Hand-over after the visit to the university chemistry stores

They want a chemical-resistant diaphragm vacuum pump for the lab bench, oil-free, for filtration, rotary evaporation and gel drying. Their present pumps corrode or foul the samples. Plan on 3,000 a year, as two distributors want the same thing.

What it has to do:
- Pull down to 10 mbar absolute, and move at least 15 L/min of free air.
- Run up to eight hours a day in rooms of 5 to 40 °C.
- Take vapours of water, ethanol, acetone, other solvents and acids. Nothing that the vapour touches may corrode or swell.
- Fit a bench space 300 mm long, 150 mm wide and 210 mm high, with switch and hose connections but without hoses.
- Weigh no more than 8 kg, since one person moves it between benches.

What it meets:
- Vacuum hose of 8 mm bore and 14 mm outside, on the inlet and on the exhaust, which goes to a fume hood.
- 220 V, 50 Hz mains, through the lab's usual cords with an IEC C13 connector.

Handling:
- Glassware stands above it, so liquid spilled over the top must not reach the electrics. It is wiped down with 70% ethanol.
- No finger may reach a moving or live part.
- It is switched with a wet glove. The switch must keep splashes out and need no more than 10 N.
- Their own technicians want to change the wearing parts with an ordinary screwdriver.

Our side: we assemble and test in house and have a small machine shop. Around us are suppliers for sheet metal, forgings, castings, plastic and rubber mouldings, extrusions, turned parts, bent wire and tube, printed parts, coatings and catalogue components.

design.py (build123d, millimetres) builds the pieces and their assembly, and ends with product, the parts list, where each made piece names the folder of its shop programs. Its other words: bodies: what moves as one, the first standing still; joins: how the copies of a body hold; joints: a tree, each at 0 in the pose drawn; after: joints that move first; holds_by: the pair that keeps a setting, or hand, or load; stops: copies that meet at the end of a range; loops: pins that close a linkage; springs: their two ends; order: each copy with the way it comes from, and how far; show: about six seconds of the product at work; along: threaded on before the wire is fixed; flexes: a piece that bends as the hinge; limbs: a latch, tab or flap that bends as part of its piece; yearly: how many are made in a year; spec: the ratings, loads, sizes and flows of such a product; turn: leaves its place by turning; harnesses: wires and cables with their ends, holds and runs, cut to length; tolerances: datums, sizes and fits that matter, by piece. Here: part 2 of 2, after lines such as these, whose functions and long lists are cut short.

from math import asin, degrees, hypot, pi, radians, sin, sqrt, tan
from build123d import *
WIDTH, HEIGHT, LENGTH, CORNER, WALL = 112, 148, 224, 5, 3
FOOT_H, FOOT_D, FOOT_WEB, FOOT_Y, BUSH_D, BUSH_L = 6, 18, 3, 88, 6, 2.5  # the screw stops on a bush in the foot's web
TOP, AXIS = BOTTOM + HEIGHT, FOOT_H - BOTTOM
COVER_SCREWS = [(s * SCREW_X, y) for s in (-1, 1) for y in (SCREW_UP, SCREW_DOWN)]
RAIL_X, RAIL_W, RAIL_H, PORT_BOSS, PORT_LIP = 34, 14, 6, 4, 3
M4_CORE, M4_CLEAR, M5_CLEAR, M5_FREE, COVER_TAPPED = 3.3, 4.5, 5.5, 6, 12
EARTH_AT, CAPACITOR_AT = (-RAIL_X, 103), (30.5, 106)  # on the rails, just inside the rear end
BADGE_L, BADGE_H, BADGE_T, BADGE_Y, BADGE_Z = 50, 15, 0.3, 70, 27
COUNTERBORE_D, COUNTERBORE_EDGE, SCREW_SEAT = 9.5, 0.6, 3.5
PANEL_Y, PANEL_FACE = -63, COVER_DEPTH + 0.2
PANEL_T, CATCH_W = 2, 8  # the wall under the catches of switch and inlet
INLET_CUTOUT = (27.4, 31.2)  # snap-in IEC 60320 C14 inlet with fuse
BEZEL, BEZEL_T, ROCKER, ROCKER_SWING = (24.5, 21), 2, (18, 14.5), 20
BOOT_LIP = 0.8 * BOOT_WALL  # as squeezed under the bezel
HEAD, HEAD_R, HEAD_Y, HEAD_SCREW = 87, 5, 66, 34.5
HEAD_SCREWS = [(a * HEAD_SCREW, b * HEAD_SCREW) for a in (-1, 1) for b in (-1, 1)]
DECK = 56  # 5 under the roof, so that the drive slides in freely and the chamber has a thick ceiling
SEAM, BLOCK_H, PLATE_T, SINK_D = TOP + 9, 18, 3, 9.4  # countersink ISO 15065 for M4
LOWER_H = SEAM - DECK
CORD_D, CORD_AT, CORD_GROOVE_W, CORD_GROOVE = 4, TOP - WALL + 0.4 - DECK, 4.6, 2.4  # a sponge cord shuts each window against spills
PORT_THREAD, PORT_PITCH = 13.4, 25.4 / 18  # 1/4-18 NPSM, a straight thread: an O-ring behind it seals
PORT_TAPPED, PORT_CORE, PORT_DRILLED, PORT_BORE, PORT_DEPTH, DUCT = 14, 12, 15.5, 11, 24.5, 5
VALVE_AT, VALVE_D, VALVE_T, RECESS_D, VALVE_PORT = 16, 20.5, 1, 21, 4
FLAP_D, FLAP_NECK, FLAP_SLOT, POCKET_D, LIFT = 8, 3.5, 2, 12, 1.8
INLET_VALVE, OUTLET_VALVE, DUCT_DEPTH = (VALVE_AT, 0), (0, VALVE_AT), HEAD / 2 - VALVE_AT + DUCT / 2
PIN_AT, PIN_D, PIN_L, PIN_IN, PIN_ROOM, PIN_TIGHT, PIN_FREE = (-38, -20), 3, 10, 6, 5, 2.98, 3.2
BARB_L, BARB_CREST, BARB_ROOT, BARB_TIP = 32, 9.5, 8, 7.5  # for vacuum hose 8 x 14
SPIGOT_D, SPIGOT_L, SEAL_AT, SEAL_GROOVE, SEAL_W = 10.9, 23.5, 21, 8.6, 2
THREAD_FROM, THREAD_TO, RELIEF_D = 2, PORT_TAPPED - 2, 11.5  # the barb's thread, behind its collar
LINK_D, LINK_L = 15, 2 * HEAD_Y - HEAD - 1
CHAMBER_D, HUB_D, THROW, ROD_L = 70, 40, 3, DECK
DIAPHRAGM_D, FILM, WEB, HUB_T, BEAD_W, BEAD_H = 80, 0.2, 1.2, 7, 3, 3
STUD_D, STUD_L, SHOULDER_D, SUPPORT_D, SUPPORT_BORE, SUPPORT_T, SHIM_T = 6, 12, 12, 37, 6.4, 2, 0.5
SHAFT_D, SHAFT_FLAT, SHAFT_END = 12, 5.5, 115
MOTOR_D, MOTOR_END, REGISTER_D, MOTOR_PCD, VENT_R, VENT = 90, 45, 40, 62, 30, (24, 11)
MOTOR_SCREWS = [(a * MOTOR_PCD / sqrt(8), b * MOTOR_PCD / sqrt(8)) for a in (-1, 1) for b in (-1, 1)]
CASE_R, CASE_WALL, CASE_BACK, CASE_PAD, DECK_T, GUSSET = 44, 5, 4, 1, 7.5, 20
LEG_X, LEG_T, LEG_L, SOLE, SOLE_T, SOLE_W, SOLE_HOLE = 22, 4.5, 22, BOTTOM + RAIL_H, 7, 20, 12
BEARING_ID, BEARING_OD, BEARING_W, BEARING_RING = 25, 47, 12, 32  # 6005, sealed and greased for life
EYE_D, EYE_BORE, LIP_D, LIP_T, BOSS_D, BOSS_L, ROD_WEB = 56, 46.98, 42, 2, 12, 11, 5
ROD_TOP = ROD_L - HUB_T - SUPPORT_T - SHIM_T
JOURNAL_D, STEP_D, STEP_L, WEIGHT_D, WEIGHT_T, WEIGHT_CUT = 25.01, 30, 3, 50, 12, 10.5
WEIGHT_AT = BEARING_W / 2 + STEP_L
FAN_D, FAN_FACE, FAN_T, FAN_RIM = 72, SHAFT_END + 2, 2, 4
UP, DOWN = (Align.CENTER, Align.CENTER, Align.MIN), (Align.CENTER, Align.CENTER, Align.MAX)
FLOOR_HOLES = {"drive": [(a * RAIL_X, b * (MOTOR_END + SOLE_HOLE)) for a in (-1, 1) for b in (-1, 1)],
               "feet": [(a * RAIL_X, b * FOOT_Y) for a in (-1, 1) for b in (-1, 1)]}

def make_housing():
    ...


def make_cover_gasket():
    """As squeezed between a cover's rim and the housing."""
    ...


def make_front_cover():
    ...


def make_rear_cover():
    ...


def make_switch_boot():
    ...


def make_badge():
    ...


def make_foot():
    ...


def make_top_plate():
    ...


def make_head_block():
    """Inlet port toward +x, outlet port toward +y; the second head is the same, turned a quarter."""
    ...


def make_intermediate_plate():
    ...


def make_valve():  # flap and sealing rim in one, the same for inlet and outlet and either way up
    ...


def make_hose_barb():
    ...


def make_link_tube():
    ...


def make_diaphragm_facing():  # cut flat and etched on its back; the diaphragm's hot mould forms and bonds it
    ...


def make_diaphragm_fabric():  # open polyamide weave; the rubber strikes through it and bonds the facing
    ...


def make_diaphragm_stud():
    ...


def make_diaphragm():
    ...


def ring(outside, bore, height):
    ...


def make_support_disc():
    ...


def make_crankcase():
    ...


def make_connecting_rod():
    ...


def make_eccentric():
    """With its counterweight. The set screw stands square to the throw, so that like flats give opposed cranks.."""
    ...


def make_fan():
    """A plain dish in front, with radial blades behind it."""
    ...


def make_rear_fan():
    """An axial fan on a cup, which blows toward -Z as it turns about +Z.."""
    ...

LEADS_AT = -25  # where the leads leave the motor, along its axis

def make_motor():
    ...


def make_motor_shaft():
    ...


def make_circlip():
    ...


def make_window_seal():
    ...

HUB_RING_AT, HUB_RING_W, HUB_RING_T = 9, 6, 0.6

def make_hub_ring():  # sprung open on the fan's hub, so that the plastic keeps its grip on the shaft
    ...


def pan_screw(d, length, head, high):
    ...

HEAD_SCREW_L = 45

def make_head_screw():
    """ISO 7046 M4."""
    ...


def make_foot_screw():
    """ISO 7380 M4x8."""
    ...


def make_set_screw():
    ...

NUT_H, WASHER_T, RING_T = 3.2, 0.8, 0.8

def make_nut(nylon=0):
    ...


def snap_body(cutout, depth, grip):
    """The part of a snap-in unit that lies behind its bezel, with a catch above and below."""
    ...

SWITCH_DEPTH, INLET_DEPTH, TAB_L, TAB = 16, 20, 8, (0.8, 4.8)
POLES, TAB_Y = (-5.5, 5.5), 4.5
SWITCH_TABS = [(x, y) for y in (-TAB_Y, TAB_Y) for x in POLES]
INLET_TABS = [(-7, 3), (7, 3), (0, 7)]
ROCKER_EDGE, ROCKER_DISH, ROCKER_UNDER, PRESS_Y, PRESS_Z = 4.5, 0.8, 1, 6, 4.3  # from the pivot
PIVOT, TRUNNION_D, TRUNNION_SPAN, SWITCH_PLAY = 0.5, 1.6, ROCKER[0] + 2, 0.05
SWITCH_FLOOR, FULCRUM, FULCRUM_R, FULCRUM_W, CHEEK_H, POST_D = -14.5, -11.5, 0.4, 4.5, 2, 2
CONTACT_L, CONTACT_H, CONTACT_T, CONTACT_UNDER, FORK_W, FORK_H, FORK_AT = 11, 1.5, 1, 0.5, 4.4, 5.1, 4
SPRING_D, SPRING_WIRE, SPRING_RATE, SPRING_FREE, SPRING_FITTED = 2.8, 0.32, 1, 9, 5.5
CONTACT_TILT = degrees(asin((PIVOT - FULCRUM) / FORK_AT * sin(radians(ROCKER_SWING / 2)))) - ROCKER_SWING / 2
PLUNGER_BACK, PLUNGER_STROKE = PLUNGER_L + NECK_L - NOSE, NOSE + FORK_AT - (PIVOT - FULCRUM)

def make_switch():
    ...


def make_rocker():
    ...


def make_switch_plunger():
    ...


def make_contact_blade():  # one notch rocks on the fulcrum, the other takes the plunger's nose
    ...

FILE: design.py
def make_inlet():  # IEC 60320 C14, with a fuse drawer under the pins
    with BuildPart() as inlet:
        Box(INLET_CUTOUT[0] + 3, INLET_CUTOUT[1] + 3, 2, align=UP)
        add(snap_body(INLET_CUTOUT, INLET_DEPTH, PANEL_T))
        with BuildSketch(Plane.XY.offset(2)):
            Polygon((-12.2, -3.2), (12.2, -3.2), (12.2, 8.2), (7.2, 13.2), (-7.2, 13.2), (-12.2, 8.2), align=None)
        extrude(amount=-17, mode=Mode.SUBTRACT)
        for (x, y), long in zip(INLET_TABS, (12, 12, 15)):
            with Locations((x, y, -15)):
                Box(2, 4, long, align=UP)
            with Locations((x, y, -INLET_DEPTH)):
                Box(*TAB, TAB_L, align=DOWN)
        with Locations((0, -9.5, 2)):
            Box(24, 9, 0.6, align=UP)
    return inlet.part


CAPACITOR, EAR_L, EAR_T = (28, 32, 18), 5, 2
CAPACITOR_TABS = [(-CAPACITOR[0] / 2 - 1, y - EAR_L - CAPACITOR[1] / 2, CAPACITOR[2] / 2) for y in (-6, 6)]


def make_capacitor():
    with BuildPart() as capacitor:
        with Locations((0, -EAR_L - CAPACITOR[1] / 2)):
            Box(*CAPACITOR, align=UP)
        Box(10, 2 * EAR_L, EAR_T, align=UP)
        Hole(M4_CLEAR / 2)
        with Locations(CAPACITOR_TABS):
            Box(2 * TAB_L - 2, *TAB)
    return capacitor.part


def make_tie_mount():
    with BuildPart() as mount:
        Box(13, 13, 1.2, align=UP)
        Box(7, 7, 3.8, align=UP)
        with Locations((0, 0, 1.2)):
            Box(8, 4, 1.5, align=UP, mode=Mode.SUBTRACT)
    return mount.part


# Places. The two ends of the drive are alike, turned half round about Z; their own Z points outward along the shaft.
ENDS = [Pos(0, 0, AXIS) * Rot(0, 0, turn) * Rot(90, 0, 0) for turn in (0, 180)]
TILT = degrees(asin(THROW / ROD_L))
RODS = [end * Pos(THROW, 0, HEAD_Y) * Rot(0, 0, TILT) for end in ENDS]
HUBS = [rod * Pos(0, ROD_L, 0) * Rot(-90, 0, 0) for rod in RODS]
HEADS = [Pos(0, -HEAD_Y, AXIS + DECK), Pos(0, HEAD_Y, AXIS + DECK) * Rot(0, 0, -90)]
DIAPHRAGMS = [end * Pos(0, DECK, HEAD_Y) * Rot(-90, 0, 0) for end in ENDS]
VALVES = [head * Pos(*at, LOWER_H - VALVE_T / 2) for head in HEADS for at in (INLET_VALVE, OUTLET_VALVE)]
PORT_Z = AXIS + DECK + LOWER_H + BLOCK_H / 2
BARBS = [Pos(HEAD / 2, s * HEAD_Y, PORT_Z) * Rot(0, 90, 0) for s in (-1, 1)]
LINK = Pos(0, 0, PORT_Z) * Rot(90, 0, 0)
COVERS = [end * Pos(0, 0, LENGTH / 2) for end in ENDS]
BOOT, INLET = (place * Pos(0, PANEL_Y, PANEL_FACE) for place in COVERS)
SWITCH = BOOT * Pos(0, 0, BOOT_LIP)
ROCKER_PLACE = SWITCH * Pos(0, 0, PIVOT) * Rot(ROCKER_SWING / 2, 0, 0)
PLUNGERS = [ROCKER_PLACE * Pos(x, 0, PLUNGER_BACK) for x in POLES]
CONTACTS = [SWITCH * Pos(x, 0, FULCRUM) * Rot(-CONTACT_TILT, 0, 0) for x in POLES]
RAIL_TOP, BELOW = FOOT_H + RAIL_H, Rot(180, 0, 0)
EARTH_FACES = [RAIL_TOP + WASHER_T + NUT_H + n * (RING_T + WASHER_T + NUT_H) for n in (0, 1)]  # the supply's earth first, under a nut of its own; then the motor's
TIE_AT, TIE_Y = 9, -58  # on the drafted inner face of each crankcase's left leg
TIES = [end * Pos(s * LEG_X, TIE_Y, MOTOR_END + CASE_PAD) * Rot(0, s, 0) * Pos(0, 0, TIE_AT) * Rot(0, -90 * s, 0) for end, s in zip(ENDS, (-1, 1))]

if __name__ == "__main__":
    crankcase, rod, eccentric, block, lower = make_crankcase(), make_connecting_rod(), make_eccentric(), make_head_block(), make_intermediate_plate()
    diaphragm, fabric, facing, stud, support = make_diaphragm(), make_diaphragm_fabric(), make_diaphragm_facing(), make_diaphragm_stud(), make_support_disc()
    plate, valve, barb, foot, head_screw, nut = make_top_plate(), make_valve(), make_hose_barb(), make_foot(), make_head_screw(), make_nut()
    inner_ring, outer_ring = ring(BEARING_RING, BEARING_ID, BEARING_W), ring(BEARING_OD, BEARING_RING, BEARING_W)
    shim, washer, pin, o_ring = ring(12, STUD_D + 0.1, SHIM_T), ring(8, 4.3, WASHER_T), Cylinder(PIN_D / 2, PIN_L, align=UP), Torus(5, 0.75)
    cover_screw, foot_screw, drive_screw, bush = pan_screw(4, 12, 7, 2.6), make_foot_screw(), pan_screw(5, 12, 9.5, 3.7), ring(BUSH_D, 4.3, BUSH_L)
    set_screw, tie_mount, circlip, hub_ring, cord = make_set_screw(), make_tie_mount(), make_circlip(), make_hub_ring(), make_window_seal()
    gasket = make_cover_gasket()
    plunger, switch_spring, blade = make_switch_plunger(), ring(SPRING_D, SPRING_D - 2 * SPRING_WIRE, SPRING_FITTED), make_contact_blade()
    assembly = Compound(children=[
        Pos(0, 0, AXIS) * make_housing(),  # Housing-1
        COVERS[0] * make_front_cover(),  # Front cover-1
        COVERS[1] * make_rear_cover(),  # Rear cover-1
        *[place * gasket for place in COVERS],  # Cover gasket
        *[place * Pos(x, y, SCREW_SEAT) * cover_screw for place in COVERS for x, y in COVER_SCREWS],  # Cover screw
        Pos(WIDTH / 2, BADGE_Y, BADGE_Z) * Rot(0, 90, 90) * make_badge(),  # Badge-1
        *[Pos(x, y, FOOT_H) * foot for x, y in FLOOR_HOLES["feet"]],  # Foot
        *[Pos(x, y, FOOT_H - BUSH_L) * bush for x, y in FLOOR_HOLES["feet"]],  # Foot bush
        *[Pos(x, y, FOOT_H - BUSH_L) * BELOW * foot_screw for x, y in FLOOR_HOLES["feet"]],  # Foot screw, thread lock
        ENDS[0] * make_motor(),  # Motor-1
        ENDS[0] * make_motor_shaft(),  # Motor shaft-1
        *[end * Pos(0, 0, MOTOR_END) * crankcase for end in ENDS],  # Crankcase
        *[end * Pos(x, y, MOTOR_END + CASE_BACK) * drive_screw for end in ENDS for x, y in MOTOR_SCREWS],  # Motor screw, thread lock
        *[Pos(x, y, FOOT_H) * BELOW * drive_screw for x, y in FLOOR_HOLES["drive"]],  # Floor screw, thread lock
        *[end * Pos(0, 0, HEAD_Y) * eccentric for end in ENDS],  # Eccentric
        *[end * Pos(0, SHAFT_FLAT + 16, HEAD_Y + WEIGHT_AT + WEIGHT_T / 2) * Rot(-90, 0, 0) * set_screw for end in ENDS],  # Set screw, thread lock
        *[end * Pos(THROW, 0, HEAD_Y - BEARING_W / 2) * inner_ring for end in ENDS],  # Bearing inner ring
        *[place * Pos(0, 0, -BEARING_W / 2) * outer_ring for place in RODS],  # Bearing outer ring
        *[place * rod for place in RODS],  # Connecting rod
        *[place * Pos(0, 0, -BEARING_W / 2) * circlip for place in RODS],  # Circlip
        *[hub * Pos(0, 0, ROD_TOP - ROD_L) * shim for hub in HUBS],  # Shim
        *[hub * Pos(0, 0, -HUB_T - SUPPORT_T) * support for hub in HUBS],  # Support disc
        *[hub * stud for hub in HUBS],  # Diaphragm stud
        *[place * diaphragm for place in DIAPHRAGMS],  # Diaphragm
        *[place * fabric for place in DIAPHRAGMS],  # Diaphragm fabric
        *[place * facing for place in DIAPHRAGMS],  # Diaphragm facing
        ENDS[0] * Pos(0, 0, FAN_FACE) * make_fan(),  # Fan-1
        ENDS[1] * Pos(0, 0, FAN_FACE) * make_rear_fan(),  # Rear fan-1
        *[end * Pos(0, 0, FAN_FACE - HUB_RING_AT) * hub_ring for end in ENDS],  # Hub ring
        *[head * lower for head in HEADS],  # Intermediate plate
        *[head * Pos(0, 0, CORD_AT) * cord for head in HEADS],  # Window seal
        *[head * Pos(*PIN_AT, LOWER_H - PIN_IN) * pin for head in HEADS],  # Guide pin
        *[place * valve for place in VALVES],  # Valve
        *[head * Pos(0, 0, LOWER_H) * block for head in HEADS],  # Head block
        *[head * Pos(0, 0, LOWER_H + BLOCK_H) * plate for head in HEADS],  # Top plate
        *[head * Pos(x, y, LOWER_H + BLOCK_H + PLATE_T) * head_screw for head in HEADS for x, y in HEAD_SCREWS],  # Head screw
        LINK * make_link_tube(),  # Link tube-1
        *[place * barb for place in BARBS],  # Hose barb
        *[place * Pos(0, 0, -SEAL_AT) * o_ring for place in BARBS],  # O-ring
        *[LINK * Pos(0, 0, s * (LINK_L / 2 + SEAL_AT)) * o_ring for s in (1, -1)],  # O-ring
        BOOT * make_switch_boot(),  # Switch boot-1
        SWITCH * make_switch(),  # Switch-1
        ROCKER_PLACE * make_rocker(),  # Rocker-1
        *[place * plunger for place in PLUNGERS],  # Switch plunger
        *[place * switch_spring for place in PLUNGERS],  # Switch spring
        *[place * blade for place in CONTACTS],  # Contact blade
        INLET * make_inlet(),  # Mains inlet-1
        Pos(*CAPACITOR_AT, RAIL_TOP) * make_capacitor(),  # Capacitor-1
        Pos(*CAPACITOR_AT, FOOT_H) * BELOW * pan_screw(4, 16, 8, 3.1),  # Capacitor screw-1
        Pos(*CAPACITOR_AT, RAIL_TOP + EAR_T) * make_nut(nylon=1.8),  # Lock nut-1
        Pos(*EARTH_AT, FOOT_H) * BELOW * pan_screw(4, 25, 8, 3.1),  # Earth stud-1
        *[Pos(*EARTH_AT, z) * washer for z in (RAIL_TOP, *[face + RING_T for face in EARTH_FACES])],  # Serrated washer
        *[Pos(*EARTH_AT, z + WASHER_T) * nut for z in (RAIL_TOP, *[face + RING_T for face in EARTH_FACES])],  # Nut
        *[place * tie_mount for place in TIES],  # Tie mount
    ])


def made(folder, material, finish, **more):
    return {"folder": folder, "material": material, "finish": finish, **more}


def bought(name, finish, material, **more):
    return {"bought": name, "finish": finish, "material": material, **more}


def thread(male, d, pitch, start, end):
    return {"male": male, "d": d, "pitch": pitch, "from": start, "to": end}


def copies(name, *numbers):
    return [f"{name}-{n}" for n in numbers]


def at(place, *point):
    return list((place * Pos(*point)).position)


def put(names, way, travel):
    return {"put": [names] if isinstance(names, str) else names, "from": way, "travel": travel}


X, Y, Z, MINUS_X, MINUS_Y, MINUS_Z = [1, 0, 0], [0, 1, 0], [0, 0, 1], [-1, 0, 0], [0, -1, 0], [0, 0, -1]
OUTWARD = {1: MINUS_Y, 2: Y}
ALONG_ROD = {n: list(hub.z_axis.direction) for n, hub in enumerate(HUBS, 1)}
BLUE, GREY, WHITE = "#6690e0 plastic", "#d5d9dc paint", "#f4f2f6 plastic"
MOTOR = "double-shaft capacitor-run induction motor 220 V 0.5 A 90 W 1450 rpm with thermal protector"
BEARING = "sealed ball bearing 6005-2RS C3, 25 x 47 x 12"
ROCKER_SWITCH = f"snap-in double-pole rocker switch 250 V 6 A, operating force 5 N (plungers sprung {SPRING_RATE} N/mm, free length {SPRING_FREE})"
SWITCH_WORKS = [f"{name}-{n}" for name in ("Switch spring", "Switch plunger", "Contact blade") for n in (1, 2)]
CLICK = [*copies("Switch spring", 1, 2), *[[f"Switch plunger-{n}", f"Contact blade-{n}"] for n in (1, 2)], ["Switch boot-1", "Rocker-1"]]
CLICK_CURVE = [[0, 5.5], [5, 3.5], [10, 1.5], [15, 0], [19, -1.5], [ROCKER_SWING, 4]]
SLIDE, ROCK = [-THROW, THROW + 0.1], {1: [-0.1, 2 * TILT + 0.1], 2: [-2 * TILT - 0.1, 0.1]}  # the studs' motion from half stroke, which the cranks set
FLAP_ROOT, FLAP_SWING = -FLAP_D / 2, 12  # the flap's tip then all but meets its pocket's floor
AMPS, RUNNING_TORQUE = 0.5, 330  # N mm: 50 W at the shaft, of the 90 W that the motor draws
GAS_LOAD = round(0.1 * pi / 12 * (CHAMBER_D ** 2 + CHAMBER_D * HUB_D + HUB_D ** 2))  # N: the air's push on a diaphragm at full vacuum
FLAPS = ["inlet valve 1", "outlet valve 1", "inlet valve 2", "outlet valve 2"]


def spades(copy, out, pins):
    return {"on": copy, "by": "spade 4.8", "at": [sum(v) / len(pins) for v in zip(*pins.values())], "out": out, "pins": pins}


def crank_steps(n):
    out, back = OUTWARD[n], OUTWARD[3 - n]
    return [{"group": f"crank {n}", "steps": [{"put": [f"Connecting rod-{n}"]}, put([f"Bearing outer ring-{n}", f"Bearing inner ring-{n}"], back, 25),
                                              put(f"Circlip-{n}", back, 10), put(f"Eccentric-{n}", out, 25)]},
            put(f"@crank {n}", out, 70), put(f"Set screw, thread lock-{n}", Z, 50)]


def fan_steps(n, fan):
    return [{"group": f"fan {n}", "steps": [{"put": [fan]}, put(f"Hub ring-{n}", OUTWARD[3 - n], 20)]}, put(f"@fan {n}", OUTWARD[n], 30)]


def diaphragm_steps(n):
    # stud, rubber, fabric and facing are joined in one moulding
    # disc and shim go on its stud, and it is screwed in dry and hand-tight: the clamped rim keeps it from turning
    return [{"group": f"diaphragm {n}", "steps": [{"put": [f"Diaphragm stud-{n}"]}, put(f"Diaphragm-{n}", Z, 25), put(f"Diaphragm fabric-{n}", Z, 10), put(f"Diaphragm facing-{n}", Z, 10),
                                                  *[put(f"{name}-{n}", [-v for v in ALONG_ROD[n]], 20) for name in ("Support disc", "Shim")]]},
            put(f"@diaphragm {n}", ALONG_ROD[n], 35)]


def head_group(n):
    return {"group": f"head {n}", "steps": [{"put": [f"Intermediate plate-{n}"]}, put(f"Window seal-{n}", MINUS_Z, 10), put(f"Guide pin-{n}", Z, 15),
                                            put(copies("Valve", 2 * n - 1, 2 * n), Z, 10), put(f"Head block-{n}", Z, 15)]}


def earth_ring(n):
    return {"on": f"Nut-{n}", "by": "ring M4", "at": [*EARTH_AT, EARTH_FACES[n - 1]], "out": [0.8, -0.6, 0] if n == 1 else MINUS_Y, "row": Z}


INLET_PINS = dict(zip(("L", "N", "PE"), [at(INLET, *p, -INLET_DEPTH - 1) for p in INLET_TABS]))

product = {
    "name": "Two-stage chemical-resistant diaphragm vacuum pump",
    "yearly": 3000,
    "pieces": {
        "Housing": made("housing", "aluminium 6063-T6", GREY),
        "Front cover": made("front_cover", "PC-ABS V0", BLUE),
        "Rear cover": made("rear_cover", "PC-ABS V0", BLUE),
        "Badge": made("badge", "polyester film", "#3a4570 plastic"),
        "Foot": made("foot", "rubber NBR", "black rubber"),
        "Switch boot": made("switch_boot", "silicone", "clear"),
        "Crankcase": made("crankcase", "aluminium A380", "aluminium"),
        "Eccentric": made("eccentric", "free-cutting steel 11SMnPb30", "blackened steel"),
        "Connecting rod": made("connecting_rod", "aluminium A380", "aluminium"),
        "Support disc": made("support_disc", "aluminium 5052-H32", "aluminium"),
        "Diaphragm stud": made("diaphragm_stud", "free-cutting steel 11SMnPb30", "blackened steel"),  # phosphated, for the rubber's bond
        "Diaphragm": made("diaphragm", "rubber EPDM", "black rubber"),
        "Diaphragm fabric": made("diaphragm_fabric", "fabric", "#d8d0b8 plastic"),
        "Diaphragm facing": made("diaphragm_facing", "PTFE", WHITE, flexible=True, set=True),  # formed in the diaphragm's mould, not on the bench
        "Fan": made("fan", "acetal (POM)", WHITE),
        "Rear fan": made("rear_fan", "acetal (POM)", WHITE),
        "Intermediate plate": made("intermediate_plate", "PTFE", WHITE),
        "Valve": made("valve", "rubber FFKM", "black rubber"),
        "Head block": made("head_block", "PTFE", WHITE, threads=[thread(False, PORT_THREAD, PORT_PITCH, [a * HEAD / 2, b * HEAD / 2, BLOCK_H / 2], [a * (HEAD / 2 - PORT_TAPPED), b * (HEAD / 2 - PORT_TAPPED), BLOCK_H / 2]) for a, b in ((1, 0), (0, 1))]),
        "Top plate": made("top_plate", "aluminium 5052-H32", GREY),
        "Link tube": made("link_tube", "PTFE", WHITE),
        "Hose barb": made("hose_barb", "PTFE", "#f6f4ee plastic", threads=[thread(True, PORT_THREAD, PORT_PITCH, [0, 0, -THREAD_FROM], [0, 0, -THREAD_TO])]),
        "Motor": bought(MOTOR, "aluminium", "steel", grams=2900, threads=[thread(False, 5, 0.8, [x, y, s * MOTOR_END], [x, y, s * (MOTOR_END - 13)]) for x, y in MOTOR_SCREWS for s in (-1, 1)]),
        "Motor shaft": bought(MOTOR, "steel", "steel"),
        "Bearing inner ring": bought(BEARING, "steel", "bearing steel 100Cr6", grams=25),
        "Bearing outer ring": bought(BEARING, "steel", "bearing steel 100Cr6", grams=55),
        "Circlip": bought("internal circlip DIN 472 47x1.75", "blackened steel", "spring steel", flexible=True),
        "Hub ring": bought("spring compression ring 17 x 6 for a plastic fan hub", "zinc steel", "spring steel", flexible=True),
        "Shim": bought("shim ring DIN 988 6x12x0.5", "steel", "steel"),  # chosen in steps of 0.1, so that the hub's centre rises to THROW over the deck and no further
        "O-ring": bought("ORING 8.5x1.5", "black rubber", "rubber FFKM"),
        "Window seal": bought("closed-cell EPDM sponge cord 4 mm, joined to a ring", "black rubber", "foam"),
        "Cover gasket": bought("self-adhesive closed-cell EPDM sponge 1.5 mm, cut to a frame", "black rubber", "foam"),
        "Guide pin": {"bought": "ISO2338 3x10", "material": "stainless steel 304"},
        "Cover screw": bought("stainless pan head cross screw JIS B1111 M4x12 with nylon locking patch", "stainless steel", "stainless steel 304", threads=[thread(True, 4, 0.7, [0, 0, 0], [0, 0, -12])]),
        # tightened crosswise to 0.8 N m, and again after running in, when the PTFE has settled; the patch locks each time
        "Head screw": bought("stainless countersunk cross screw ISO 7046 M4x45 with nylon locking patch", "stainless steel", "stainless steel 304", threads=[thread(True, 4, 0.7, [0, 0, -3], [0, 0, -HEAD_SCREW_L])]),
        "Foot screw, thread lock": {"bought": "ISO7380 M4x8"},
        "Foot bush": bought("spacer bush 6 x 4.3 x 2.5", "zinc steel", "steel"),
        "Motor screw, thread lock": {"bought": "ISO7045 M5x12"},
        "Floor screw, thread lock": {"bought": "ISO7045 M5x12"},
        "Set screw, thread lock": {"bought": "ISO4026 M6x16"},
        "Capacitor screw": {"bought": "ISO7045 M4x16"},
        "Lock nut": {"bought": "ISO10511 M4"},
        "Earth stud": {"bought": "ISO7045 M4x25"},
        "Nut": {"bought": "ISO4032 M4"},
        "Serrated washer": bought("serrated lock washer DIN 6798 A4.3", "zinc steel", "steel"),
        "Switch": bought(ROCKER_SWITCH, "black plastic", "PA6", grams=6),
        "Rocker": bought(ROCKER_SWITCH, "#b01820 plastic", "PC", grams=1),
        "Switch plunger": bought(ROCKER_SWITCH, "white plastic", "PA6"),
        "Switch spring": bought(ROCKER_SWITCH, "steel", "spring steel"),
        "Contact blade": bought(ROCKER_SWITCH, "brass", "brass C260"),
        "Mains inlet": bought("snap-in mains inlet IEC 60320 C14 250 V 10 A with fuse T1A", "black plastic", "PA6", grams=15),
        "Capacitor": bought("motor run capacitor 3 uF 450 V", "black plastic", "PBT", grams=28),
        "Tie mount": bought("self-adhesive cable tie mount 13 x 13", "white plastic", "PA6", grams=0.5),
    },
    "bodies": {
        "frame": ["Housing-1"],
        "shaft": ["Motor shaft-1", "Fan-1", "Rear fan-1", *[f"{name}-{n}" for name in ("Hub ring", "Eccentric", "Set screw, thread lock", "Bearing inner ring") for n in (1, 2)]],
        **{f"rod {n}": [f"{name}-{n}" for name in ("Connecting rod", "Bearing outer ring", "Circlip", "Shim", "Support disc", "Diaphragm stud")] for n in (1, 2)},
        "rocker": ["Rocker-1", *copies("Switch spring", 1, 2)],
        **{f"plunger {n}": [f"Switch plunger-{n}"] for n in (1, 2)},
        **{f"contact {n}": [f"Contact blade-{n}"] for n in (1, 2)},
    },
    "joins": [
        ["Badge-1", "Housing-1", "glue"], ["Fan-1", "Motor shaft-1", "press"], ["Hub ring-1", "Fan-1", "clamp"],
        ["Rear fan-1", "Motor shaft-1", "press"], ["Hub ring-2", "Rear fan-1", "clamp"],
        ["Switch-1", "Front cover-1", "snap"], ["Mains inlet-1", "Rear cover-1", "snap"],
        ["Cover gasket-1", "Front cover-1", "glue"], ["Cover gasket-2", "Rear cover-1", "glue"],
        *[[f"{a}-{n}", f"{b}-{n}", how] for n in (1, 2) for a, b, how in (
            ("Bearing outer ring", "Connecting rod", "press"), ("Bearing inner ring", "Eccentric", "press"), ("Circlip", "Connecting rod", "snap"),
            ("Tie mount", "Crankcase", "glue"), ("Guide pin", "Intermediate plate", "press"), ("Diaphragm", "Diaphragm stud", "overmould"),
            ("Diaphragm", "Diaphragm fabric", "overmould"), ("Diaphragm", "Diaphragm facing", "overmould"))],
    ],
    "joints": [
        {"name": "motor", "type": "hinge", "on": "frame", "moves": "shaft", "at": [0, 0, AXIS], "axis": Y},
        *[{"name": f"diaphragm {n}", "type": "turn-slide", "on": "frame", "moves": f"rod {n}", "at": at(HUBS[n - 1], 0, 0, -1), "axis": Z, "about": Y,
           "range": {"slide": SLIDE, "turn": ROCK[n]}, "flexes": f"Diaphragm-{n}"} for n in (1, 2)],
        {"name": "switch", "type": "hinge", "on": "frame", "moves": "rocker", "at": at(SWITCH, 0, 0, PIVOT), "axis": MINUS_X, "range": [0, ROCKER_SWING], "holds_by": ["Rocker-1", "Switch-1"]},
        *[{"name": f"plunger {n}", "type": "slide", "on": "rocker", "moves": f"plunger {n}", "at": at(place, 0, 0, 0), "axis": list(place.z_axis.direction),
           "range": [0, PLUNGER_STROKE]} for n, place in enumerate(PLUNGERS, 1)],
        *[{"name": f"contact {n}", "type": "hinge", "on": "frame", "moves": f"contact {n}", "at": at(place, 0, 0, 0), "axis": X,
           "range": [0, 2 * CONTACT_TILT]} for n, place in enumerate(CONTACTS, 1)],
    ],
    "stops": [{"joint": "switch", "at": end, "between": ["Contact blade-1", "Switch-1"]} for end in (0, ROCKER_SWING)],
    "loops": [*[{"between": ["shaft", f"rod {n}"], "at": at(RODS[n - 1], 0, 0, 0), "axis": Y} for n in (1, 2)],
              *[{"between": [f"contact {n}", f"plunger {n}"], "at": at(place, 0, 0, FORK_AT), "axis": X} for n, place in enumerate(CONTACTS, 1)]],
    "springs": [{"copy": f"Switch spring-{n}", "from": ["rocker", at(place, 0, 0, SPRING_FITTED)], "to": [f"plunger {n}", at(place, 0, 0, 0)]} for n, place in enumerate(PLUNGERS, 1)],
    "limbs": [{"name": name, "of": f"Valve-{n}", "box": [[FLAP_ROOT, -FLAP_D / 2 - 0.05, -1], [FLAP_D / 2 + 0.05, FLAP_D / 2 + 0.05, 1]], "at": at(place, FLAP_ROOT, 0, 0),
               "axis": list(place.y_axis.direction * (1 if n % 2 else -1)), "range": [0, FLAP_SWING]} for n, (name, place) in enumerate(zip(FLAPS, VALVES), 1)],
    "order": [
        {"put": ["Housing-1"]}, put("Badge-1", X, 10),
        put("Earth stud-1", MINUS_Z, 30), put("Serrated washer-1", Z, 22), put("Nut-1", Z, 22), put("Serrated washer-2", Z, 18), put("Nut-2", Z, 18),
        # the motor screws are tightened with all four soles clamped on a surface plate, which clocks the crankcases to each other;
        # the drive is then wired on the bench, so that only the harness's ends are left to fit, at the housing's open ends
        {"group": "drive", "steps": [
            {"put": ["Motor-1", "Motor shaft-1"]}, put("Crankcase-1", MINUS_Y, 100), put(copies("Motor screw, thread lock", 1, 2, 3, 4), MINUS_Y, 80),
            put("Crankcase-2", Y, 100), put(copies("Motor screw, thread lock", 5, 6, 7, 8), Y, 80), *crank_steps(1), *crank_steps(2),
            *fan_steps(1, "Fan-1"), *fan_steps(2, "Rear fan-1"), put(copies("Tie mount", 1, 2), X, 10)]},
        # the floor screws are drawn tight once the heads have centred the drive in the windows
        put("@drive", MINUS_Y, 240), put(copies("Floor screw, thread lock", 1, 2, 3, 4), MINUS_Z, 25),
        put(copies("Foot", 1, 2, 3, 4), MINUS_Z, 10), put(copies("Foot bush", 1, 2, 3, 4), MINUS_Z, 10), put(copies("Foot screw, thread lock", 1, 2, 3, 4), MINUS_Z, 20),
        put("Serrated washer-3", Z, 12), put("Nut-3", Z, 12),
        put("Capacitor-1", Y, 50), put("Capacitor screw-1", MINUS_Z, 20), put("Lock nut-1", Z, 12),
        *diaphragm_steps(1), *diaphragm_steps(2),
        {"group": "heads", "steps": [
            head_group(1), {"put": ["@head 1"]},
            {"group": "link", "steps": [{"put": ["Link tube-1"]}, put("O-ring-3", MINUS_Y, 10), put("O-ring-4", Y, 10)]}, put("@link", Y, 25),
            head_group(2), put("@head 2", Y, 25)]},
        put("@heads", Z, 20), put(copies("Top plate", 1, 2), Z, 10), put(copies("Head screw", *range(1, 9)), Z, 50),
        *[step for n in (1, 2) for step in ({"group": f"barb {n}", "steps": [{"put": [f"Hose barb-{n}"]}, put(f"O-ring-{n}", MINUS_X, 10)]}, put(f"@barb {n}", X, 25))],
        {"group": "front", "steps": [{"put": ["Front cover-1"]}, put("Cover gasket-1", Y, 10), {"group": "switch", "steps": [{"put": ["Switch-1", "Rocker-1", *SWITCH_WORKS]}, put("Switch boot-1", MINUS_Y, 15)]}, put("@switch", MINUS_Y, 35)]},
        put("@front", MINUS_Y, 30), put(copies("Cover screw", 1, 2, 3, 4), MINUS_Y, 25),
        {"group": "rear", "steps": [{"put": ["Rear cover-1"]}, put("Cover gasket-2", MINUS_Y, 10), put("Mains inlet-1", Y, 35)]},
        put("@rear", Y, 30), put(copies("Cover screw", 5, 6, 7, 8), Y, 25),
    ],
    "tolerances": {"Eccentric": {"features": [{"at": [THROW + JOURNAL_D / 2, 0, 0], "size": "js5", "ra": 0.8}, {"at": [0, 0, 0], "size": "H7"}]},
                   "Connecting rod": {"features": [{"at": [EYE_BORE / 2, 0, 0], "size": "JS7"}]}},
    "harnesses": [{
        "name": "Mains", "after": "Tie mount-2",
        "ends": {
            "inlet": spades("Mains inlet-1", MINUS_Y, {pin: INLET_PINS[pin] for pin in "LN"}),
            "switch": spades("Switch-1", Y, dict(zip(("1", "2", "1a", "2a"), [at(SWITCH, *p, -SWITCH_DEPTH - 1) for p in SWITCH_TABS]))),
            "capacitor": spades("Capacitor-1", MINUS_X, {str(n): at(Pos(*CAPACITOR_AT, RAIL_TOP), *p) for n, p in enumerate(CAPACITOR_TABS, 1)}),
            "motor": {"on": "Motor-1", "by": "lead", "at": [0, LEADS_AT, AXIS - MOTOR_D / 2], "out": MINUS_Z, "row": X},
            "earth": {**earth_ring(2), "after": "Foot screw, thread lock-4"}},
        "holds": {"front tie": {"tie": "Tie mount-1", "at": at(TIES[0], 0, 0, 7), "along": Y},
                  "rear tie": {"tie": "Tie mount-2", "at": at(TIES[1], 0, 0, 7.5), "along": Y},
                  "fork": {"at": [-13, 5, 28], "along": Y}},
        "runs": [["switch", 85, "front tie", 65, "fork", 52, "rear tie", 80, "inlet"], ["motor", 45, "fork"], ["rear tie", 70, "earth"], ["rear tie", 80, "capacitor"]],
        "wires": [["L", "inlet.L", "switch.1", "AWG20 brown 600 V", AMPS], ["N", "inlet.N", "switch.2", "AWG20 blue 600 V", AMPS],
                  ["L switched", "switch.1a", "motor.1", "AWG20 black 600 V", AMPS], ["N switched", "switch.2a", "motor.2", "AWG20 white 600 V", AMPS],
                  ["C1", "motor.3", "capacitor.1", "AWG20 red 600 V", AMPS / 2], ["C2", "motor.4", "capacitor.2", "AWG20 yellow 600 V", AMPS / 2],
                  ["PE", "earth.1", "motor.5", "0.75 mm2 green-yellow"]]}, {
        "name": "Earth lead", "after": "Nut-1",
        "ends": {"inlet": spades("Mains inlet-1", MINUS_Y, {"PE": INLET_PINS["PE"]}), "earth": earth_ring(1)},
        "runs": [["inlet", 70, "earth"]], "wires": [["PE", "inlet.PE", "earth.1", "0.75 mm2 green-yellow"]]}],

    "spec": {
        # "bar" is the difference to the room, with the vacuum inside
        "size": [None, 279, 184], "grams": 7000, "volts": 220, "watts": 90, "rpm": 1450, "bar": 1, "range_c": [5, 40],
        "mates": [["Hose barb-1", "hose barb 8"], ["Mains inlet-1", "IEC 60320 C14"]],
        "wetted": [*copies("Hose barb", 1, 2), *copies("Head block", 1, 2), *copies("Intermediate plate", 1, 2), *copies("Diaphragm facing", 1, 2),
                   *copies("Valve", 1, 2, 3, 4), *copies("O-ring", 1, 2, 3, 4), "Link tube-1"],
        "meets": ["water", "ethanol", "acetone", "solvents", "acids"],
        # the upstroke gives the gas load back, so both heads take 100 N mm on average at most; it is started vented
        "work": [{"drive": "motor", "by": "motor", "out": "diaphragm 1.slide", "travel": 2 * THROW, "newtons": GAS_LOAD, "rated": RUNNING_TORQUE}],
        "loads": [{"on": f"Diaphragm stud-{n}", "newtons": GAS_LOAD, "way": Z} for n in (1, 2)],
        # the flaps open two at a time, in turn, and never all at once
        "flows": [{"of": "solvent vapour", "bar": 1, "in": at(BARBS[0], 0, 0, BARB_L - 2), "out": at(BARBS[1], 0, 0, BARB_L - 2),
                   "open": dict.fromkeys(FLAPS, FLAP_SWING), "shut": dict.fromkeys(FLAPS, 0)}],
        "acts": [
            {"act": "lift", "mate": "bench", "grip": "Housing-1", "at": [WIDTH / 2, 0, FOOT_H + CORNER], "by": ["weight"], "curve": [[0, 0], [2, 69], [100, 69]], "source": "worked"},
            {"act": "push the mains cord in", "mate": "C13 connector", "hold": "Housing-1", "at": at(INLET, 0, 5, 2), "by": ["contact springs of the connector"],
             "curve": [[0, 0], [6, 3], [9, 30], [17, 25]], "source": "worked"},
            {"act": "hose on barb", "mate": "vacuum hose 8 x 14", "hold": "Housing-1", "at": at(BARBS[0], 0, 0, BARB_L), "by": ["stretch of the hose over the ridges"],
             "curve": [[0, 0], [4, 22], [7, 20], [11, 32], [12, 29], [16, 42], [17, 38], [20, 50]], "source": "worked"},
            {"act": "switch on", "joint": "switch", "from": 0, "to": ROCKER_SWING, "grip": "Rocker-1", "at": at(ROCKER_PLACE, 0, PRESS_Y, PRESS_Z), "hold": "Housing-1",
             "by": CLICK, "curve": CLICK_CURVE, "source": "worked"},
            {"act": "switch off", "joint": "switch", "from": ROCKER_SWING, "to": 0, "grip": "Rocker-1", "at": at(ROCKER_PLACE, 0, -PRESS_Y, PRESS_Z), "hold": "Housing-1",
             "by": CLICK, "curve": [[ROCKER_SWING - angle, force] for angle, force in CLICK_CURVE], "source": "worked"},
            {"act": "pull the hose off", "mate": "vacuum hose 8 x 14", "hold": "Hose barb-1", "at": at(BARBS[0], 0, 0, BARB_L), "by": ["ridges that bite the hose"],
             "curve": [[0, 0], [2, 60], [8, 42], [14, 25], [20, 0]], "source": "worked"}],
    },
    "show": [{"move": {"switch": ROCKER_SWING}, "seconds": 0.7}, {"move": {"motor": 1440}, "seconds": 4.6, "steady": True}, {"move": {"switch": 0}, "seconds": 0.7}],
}
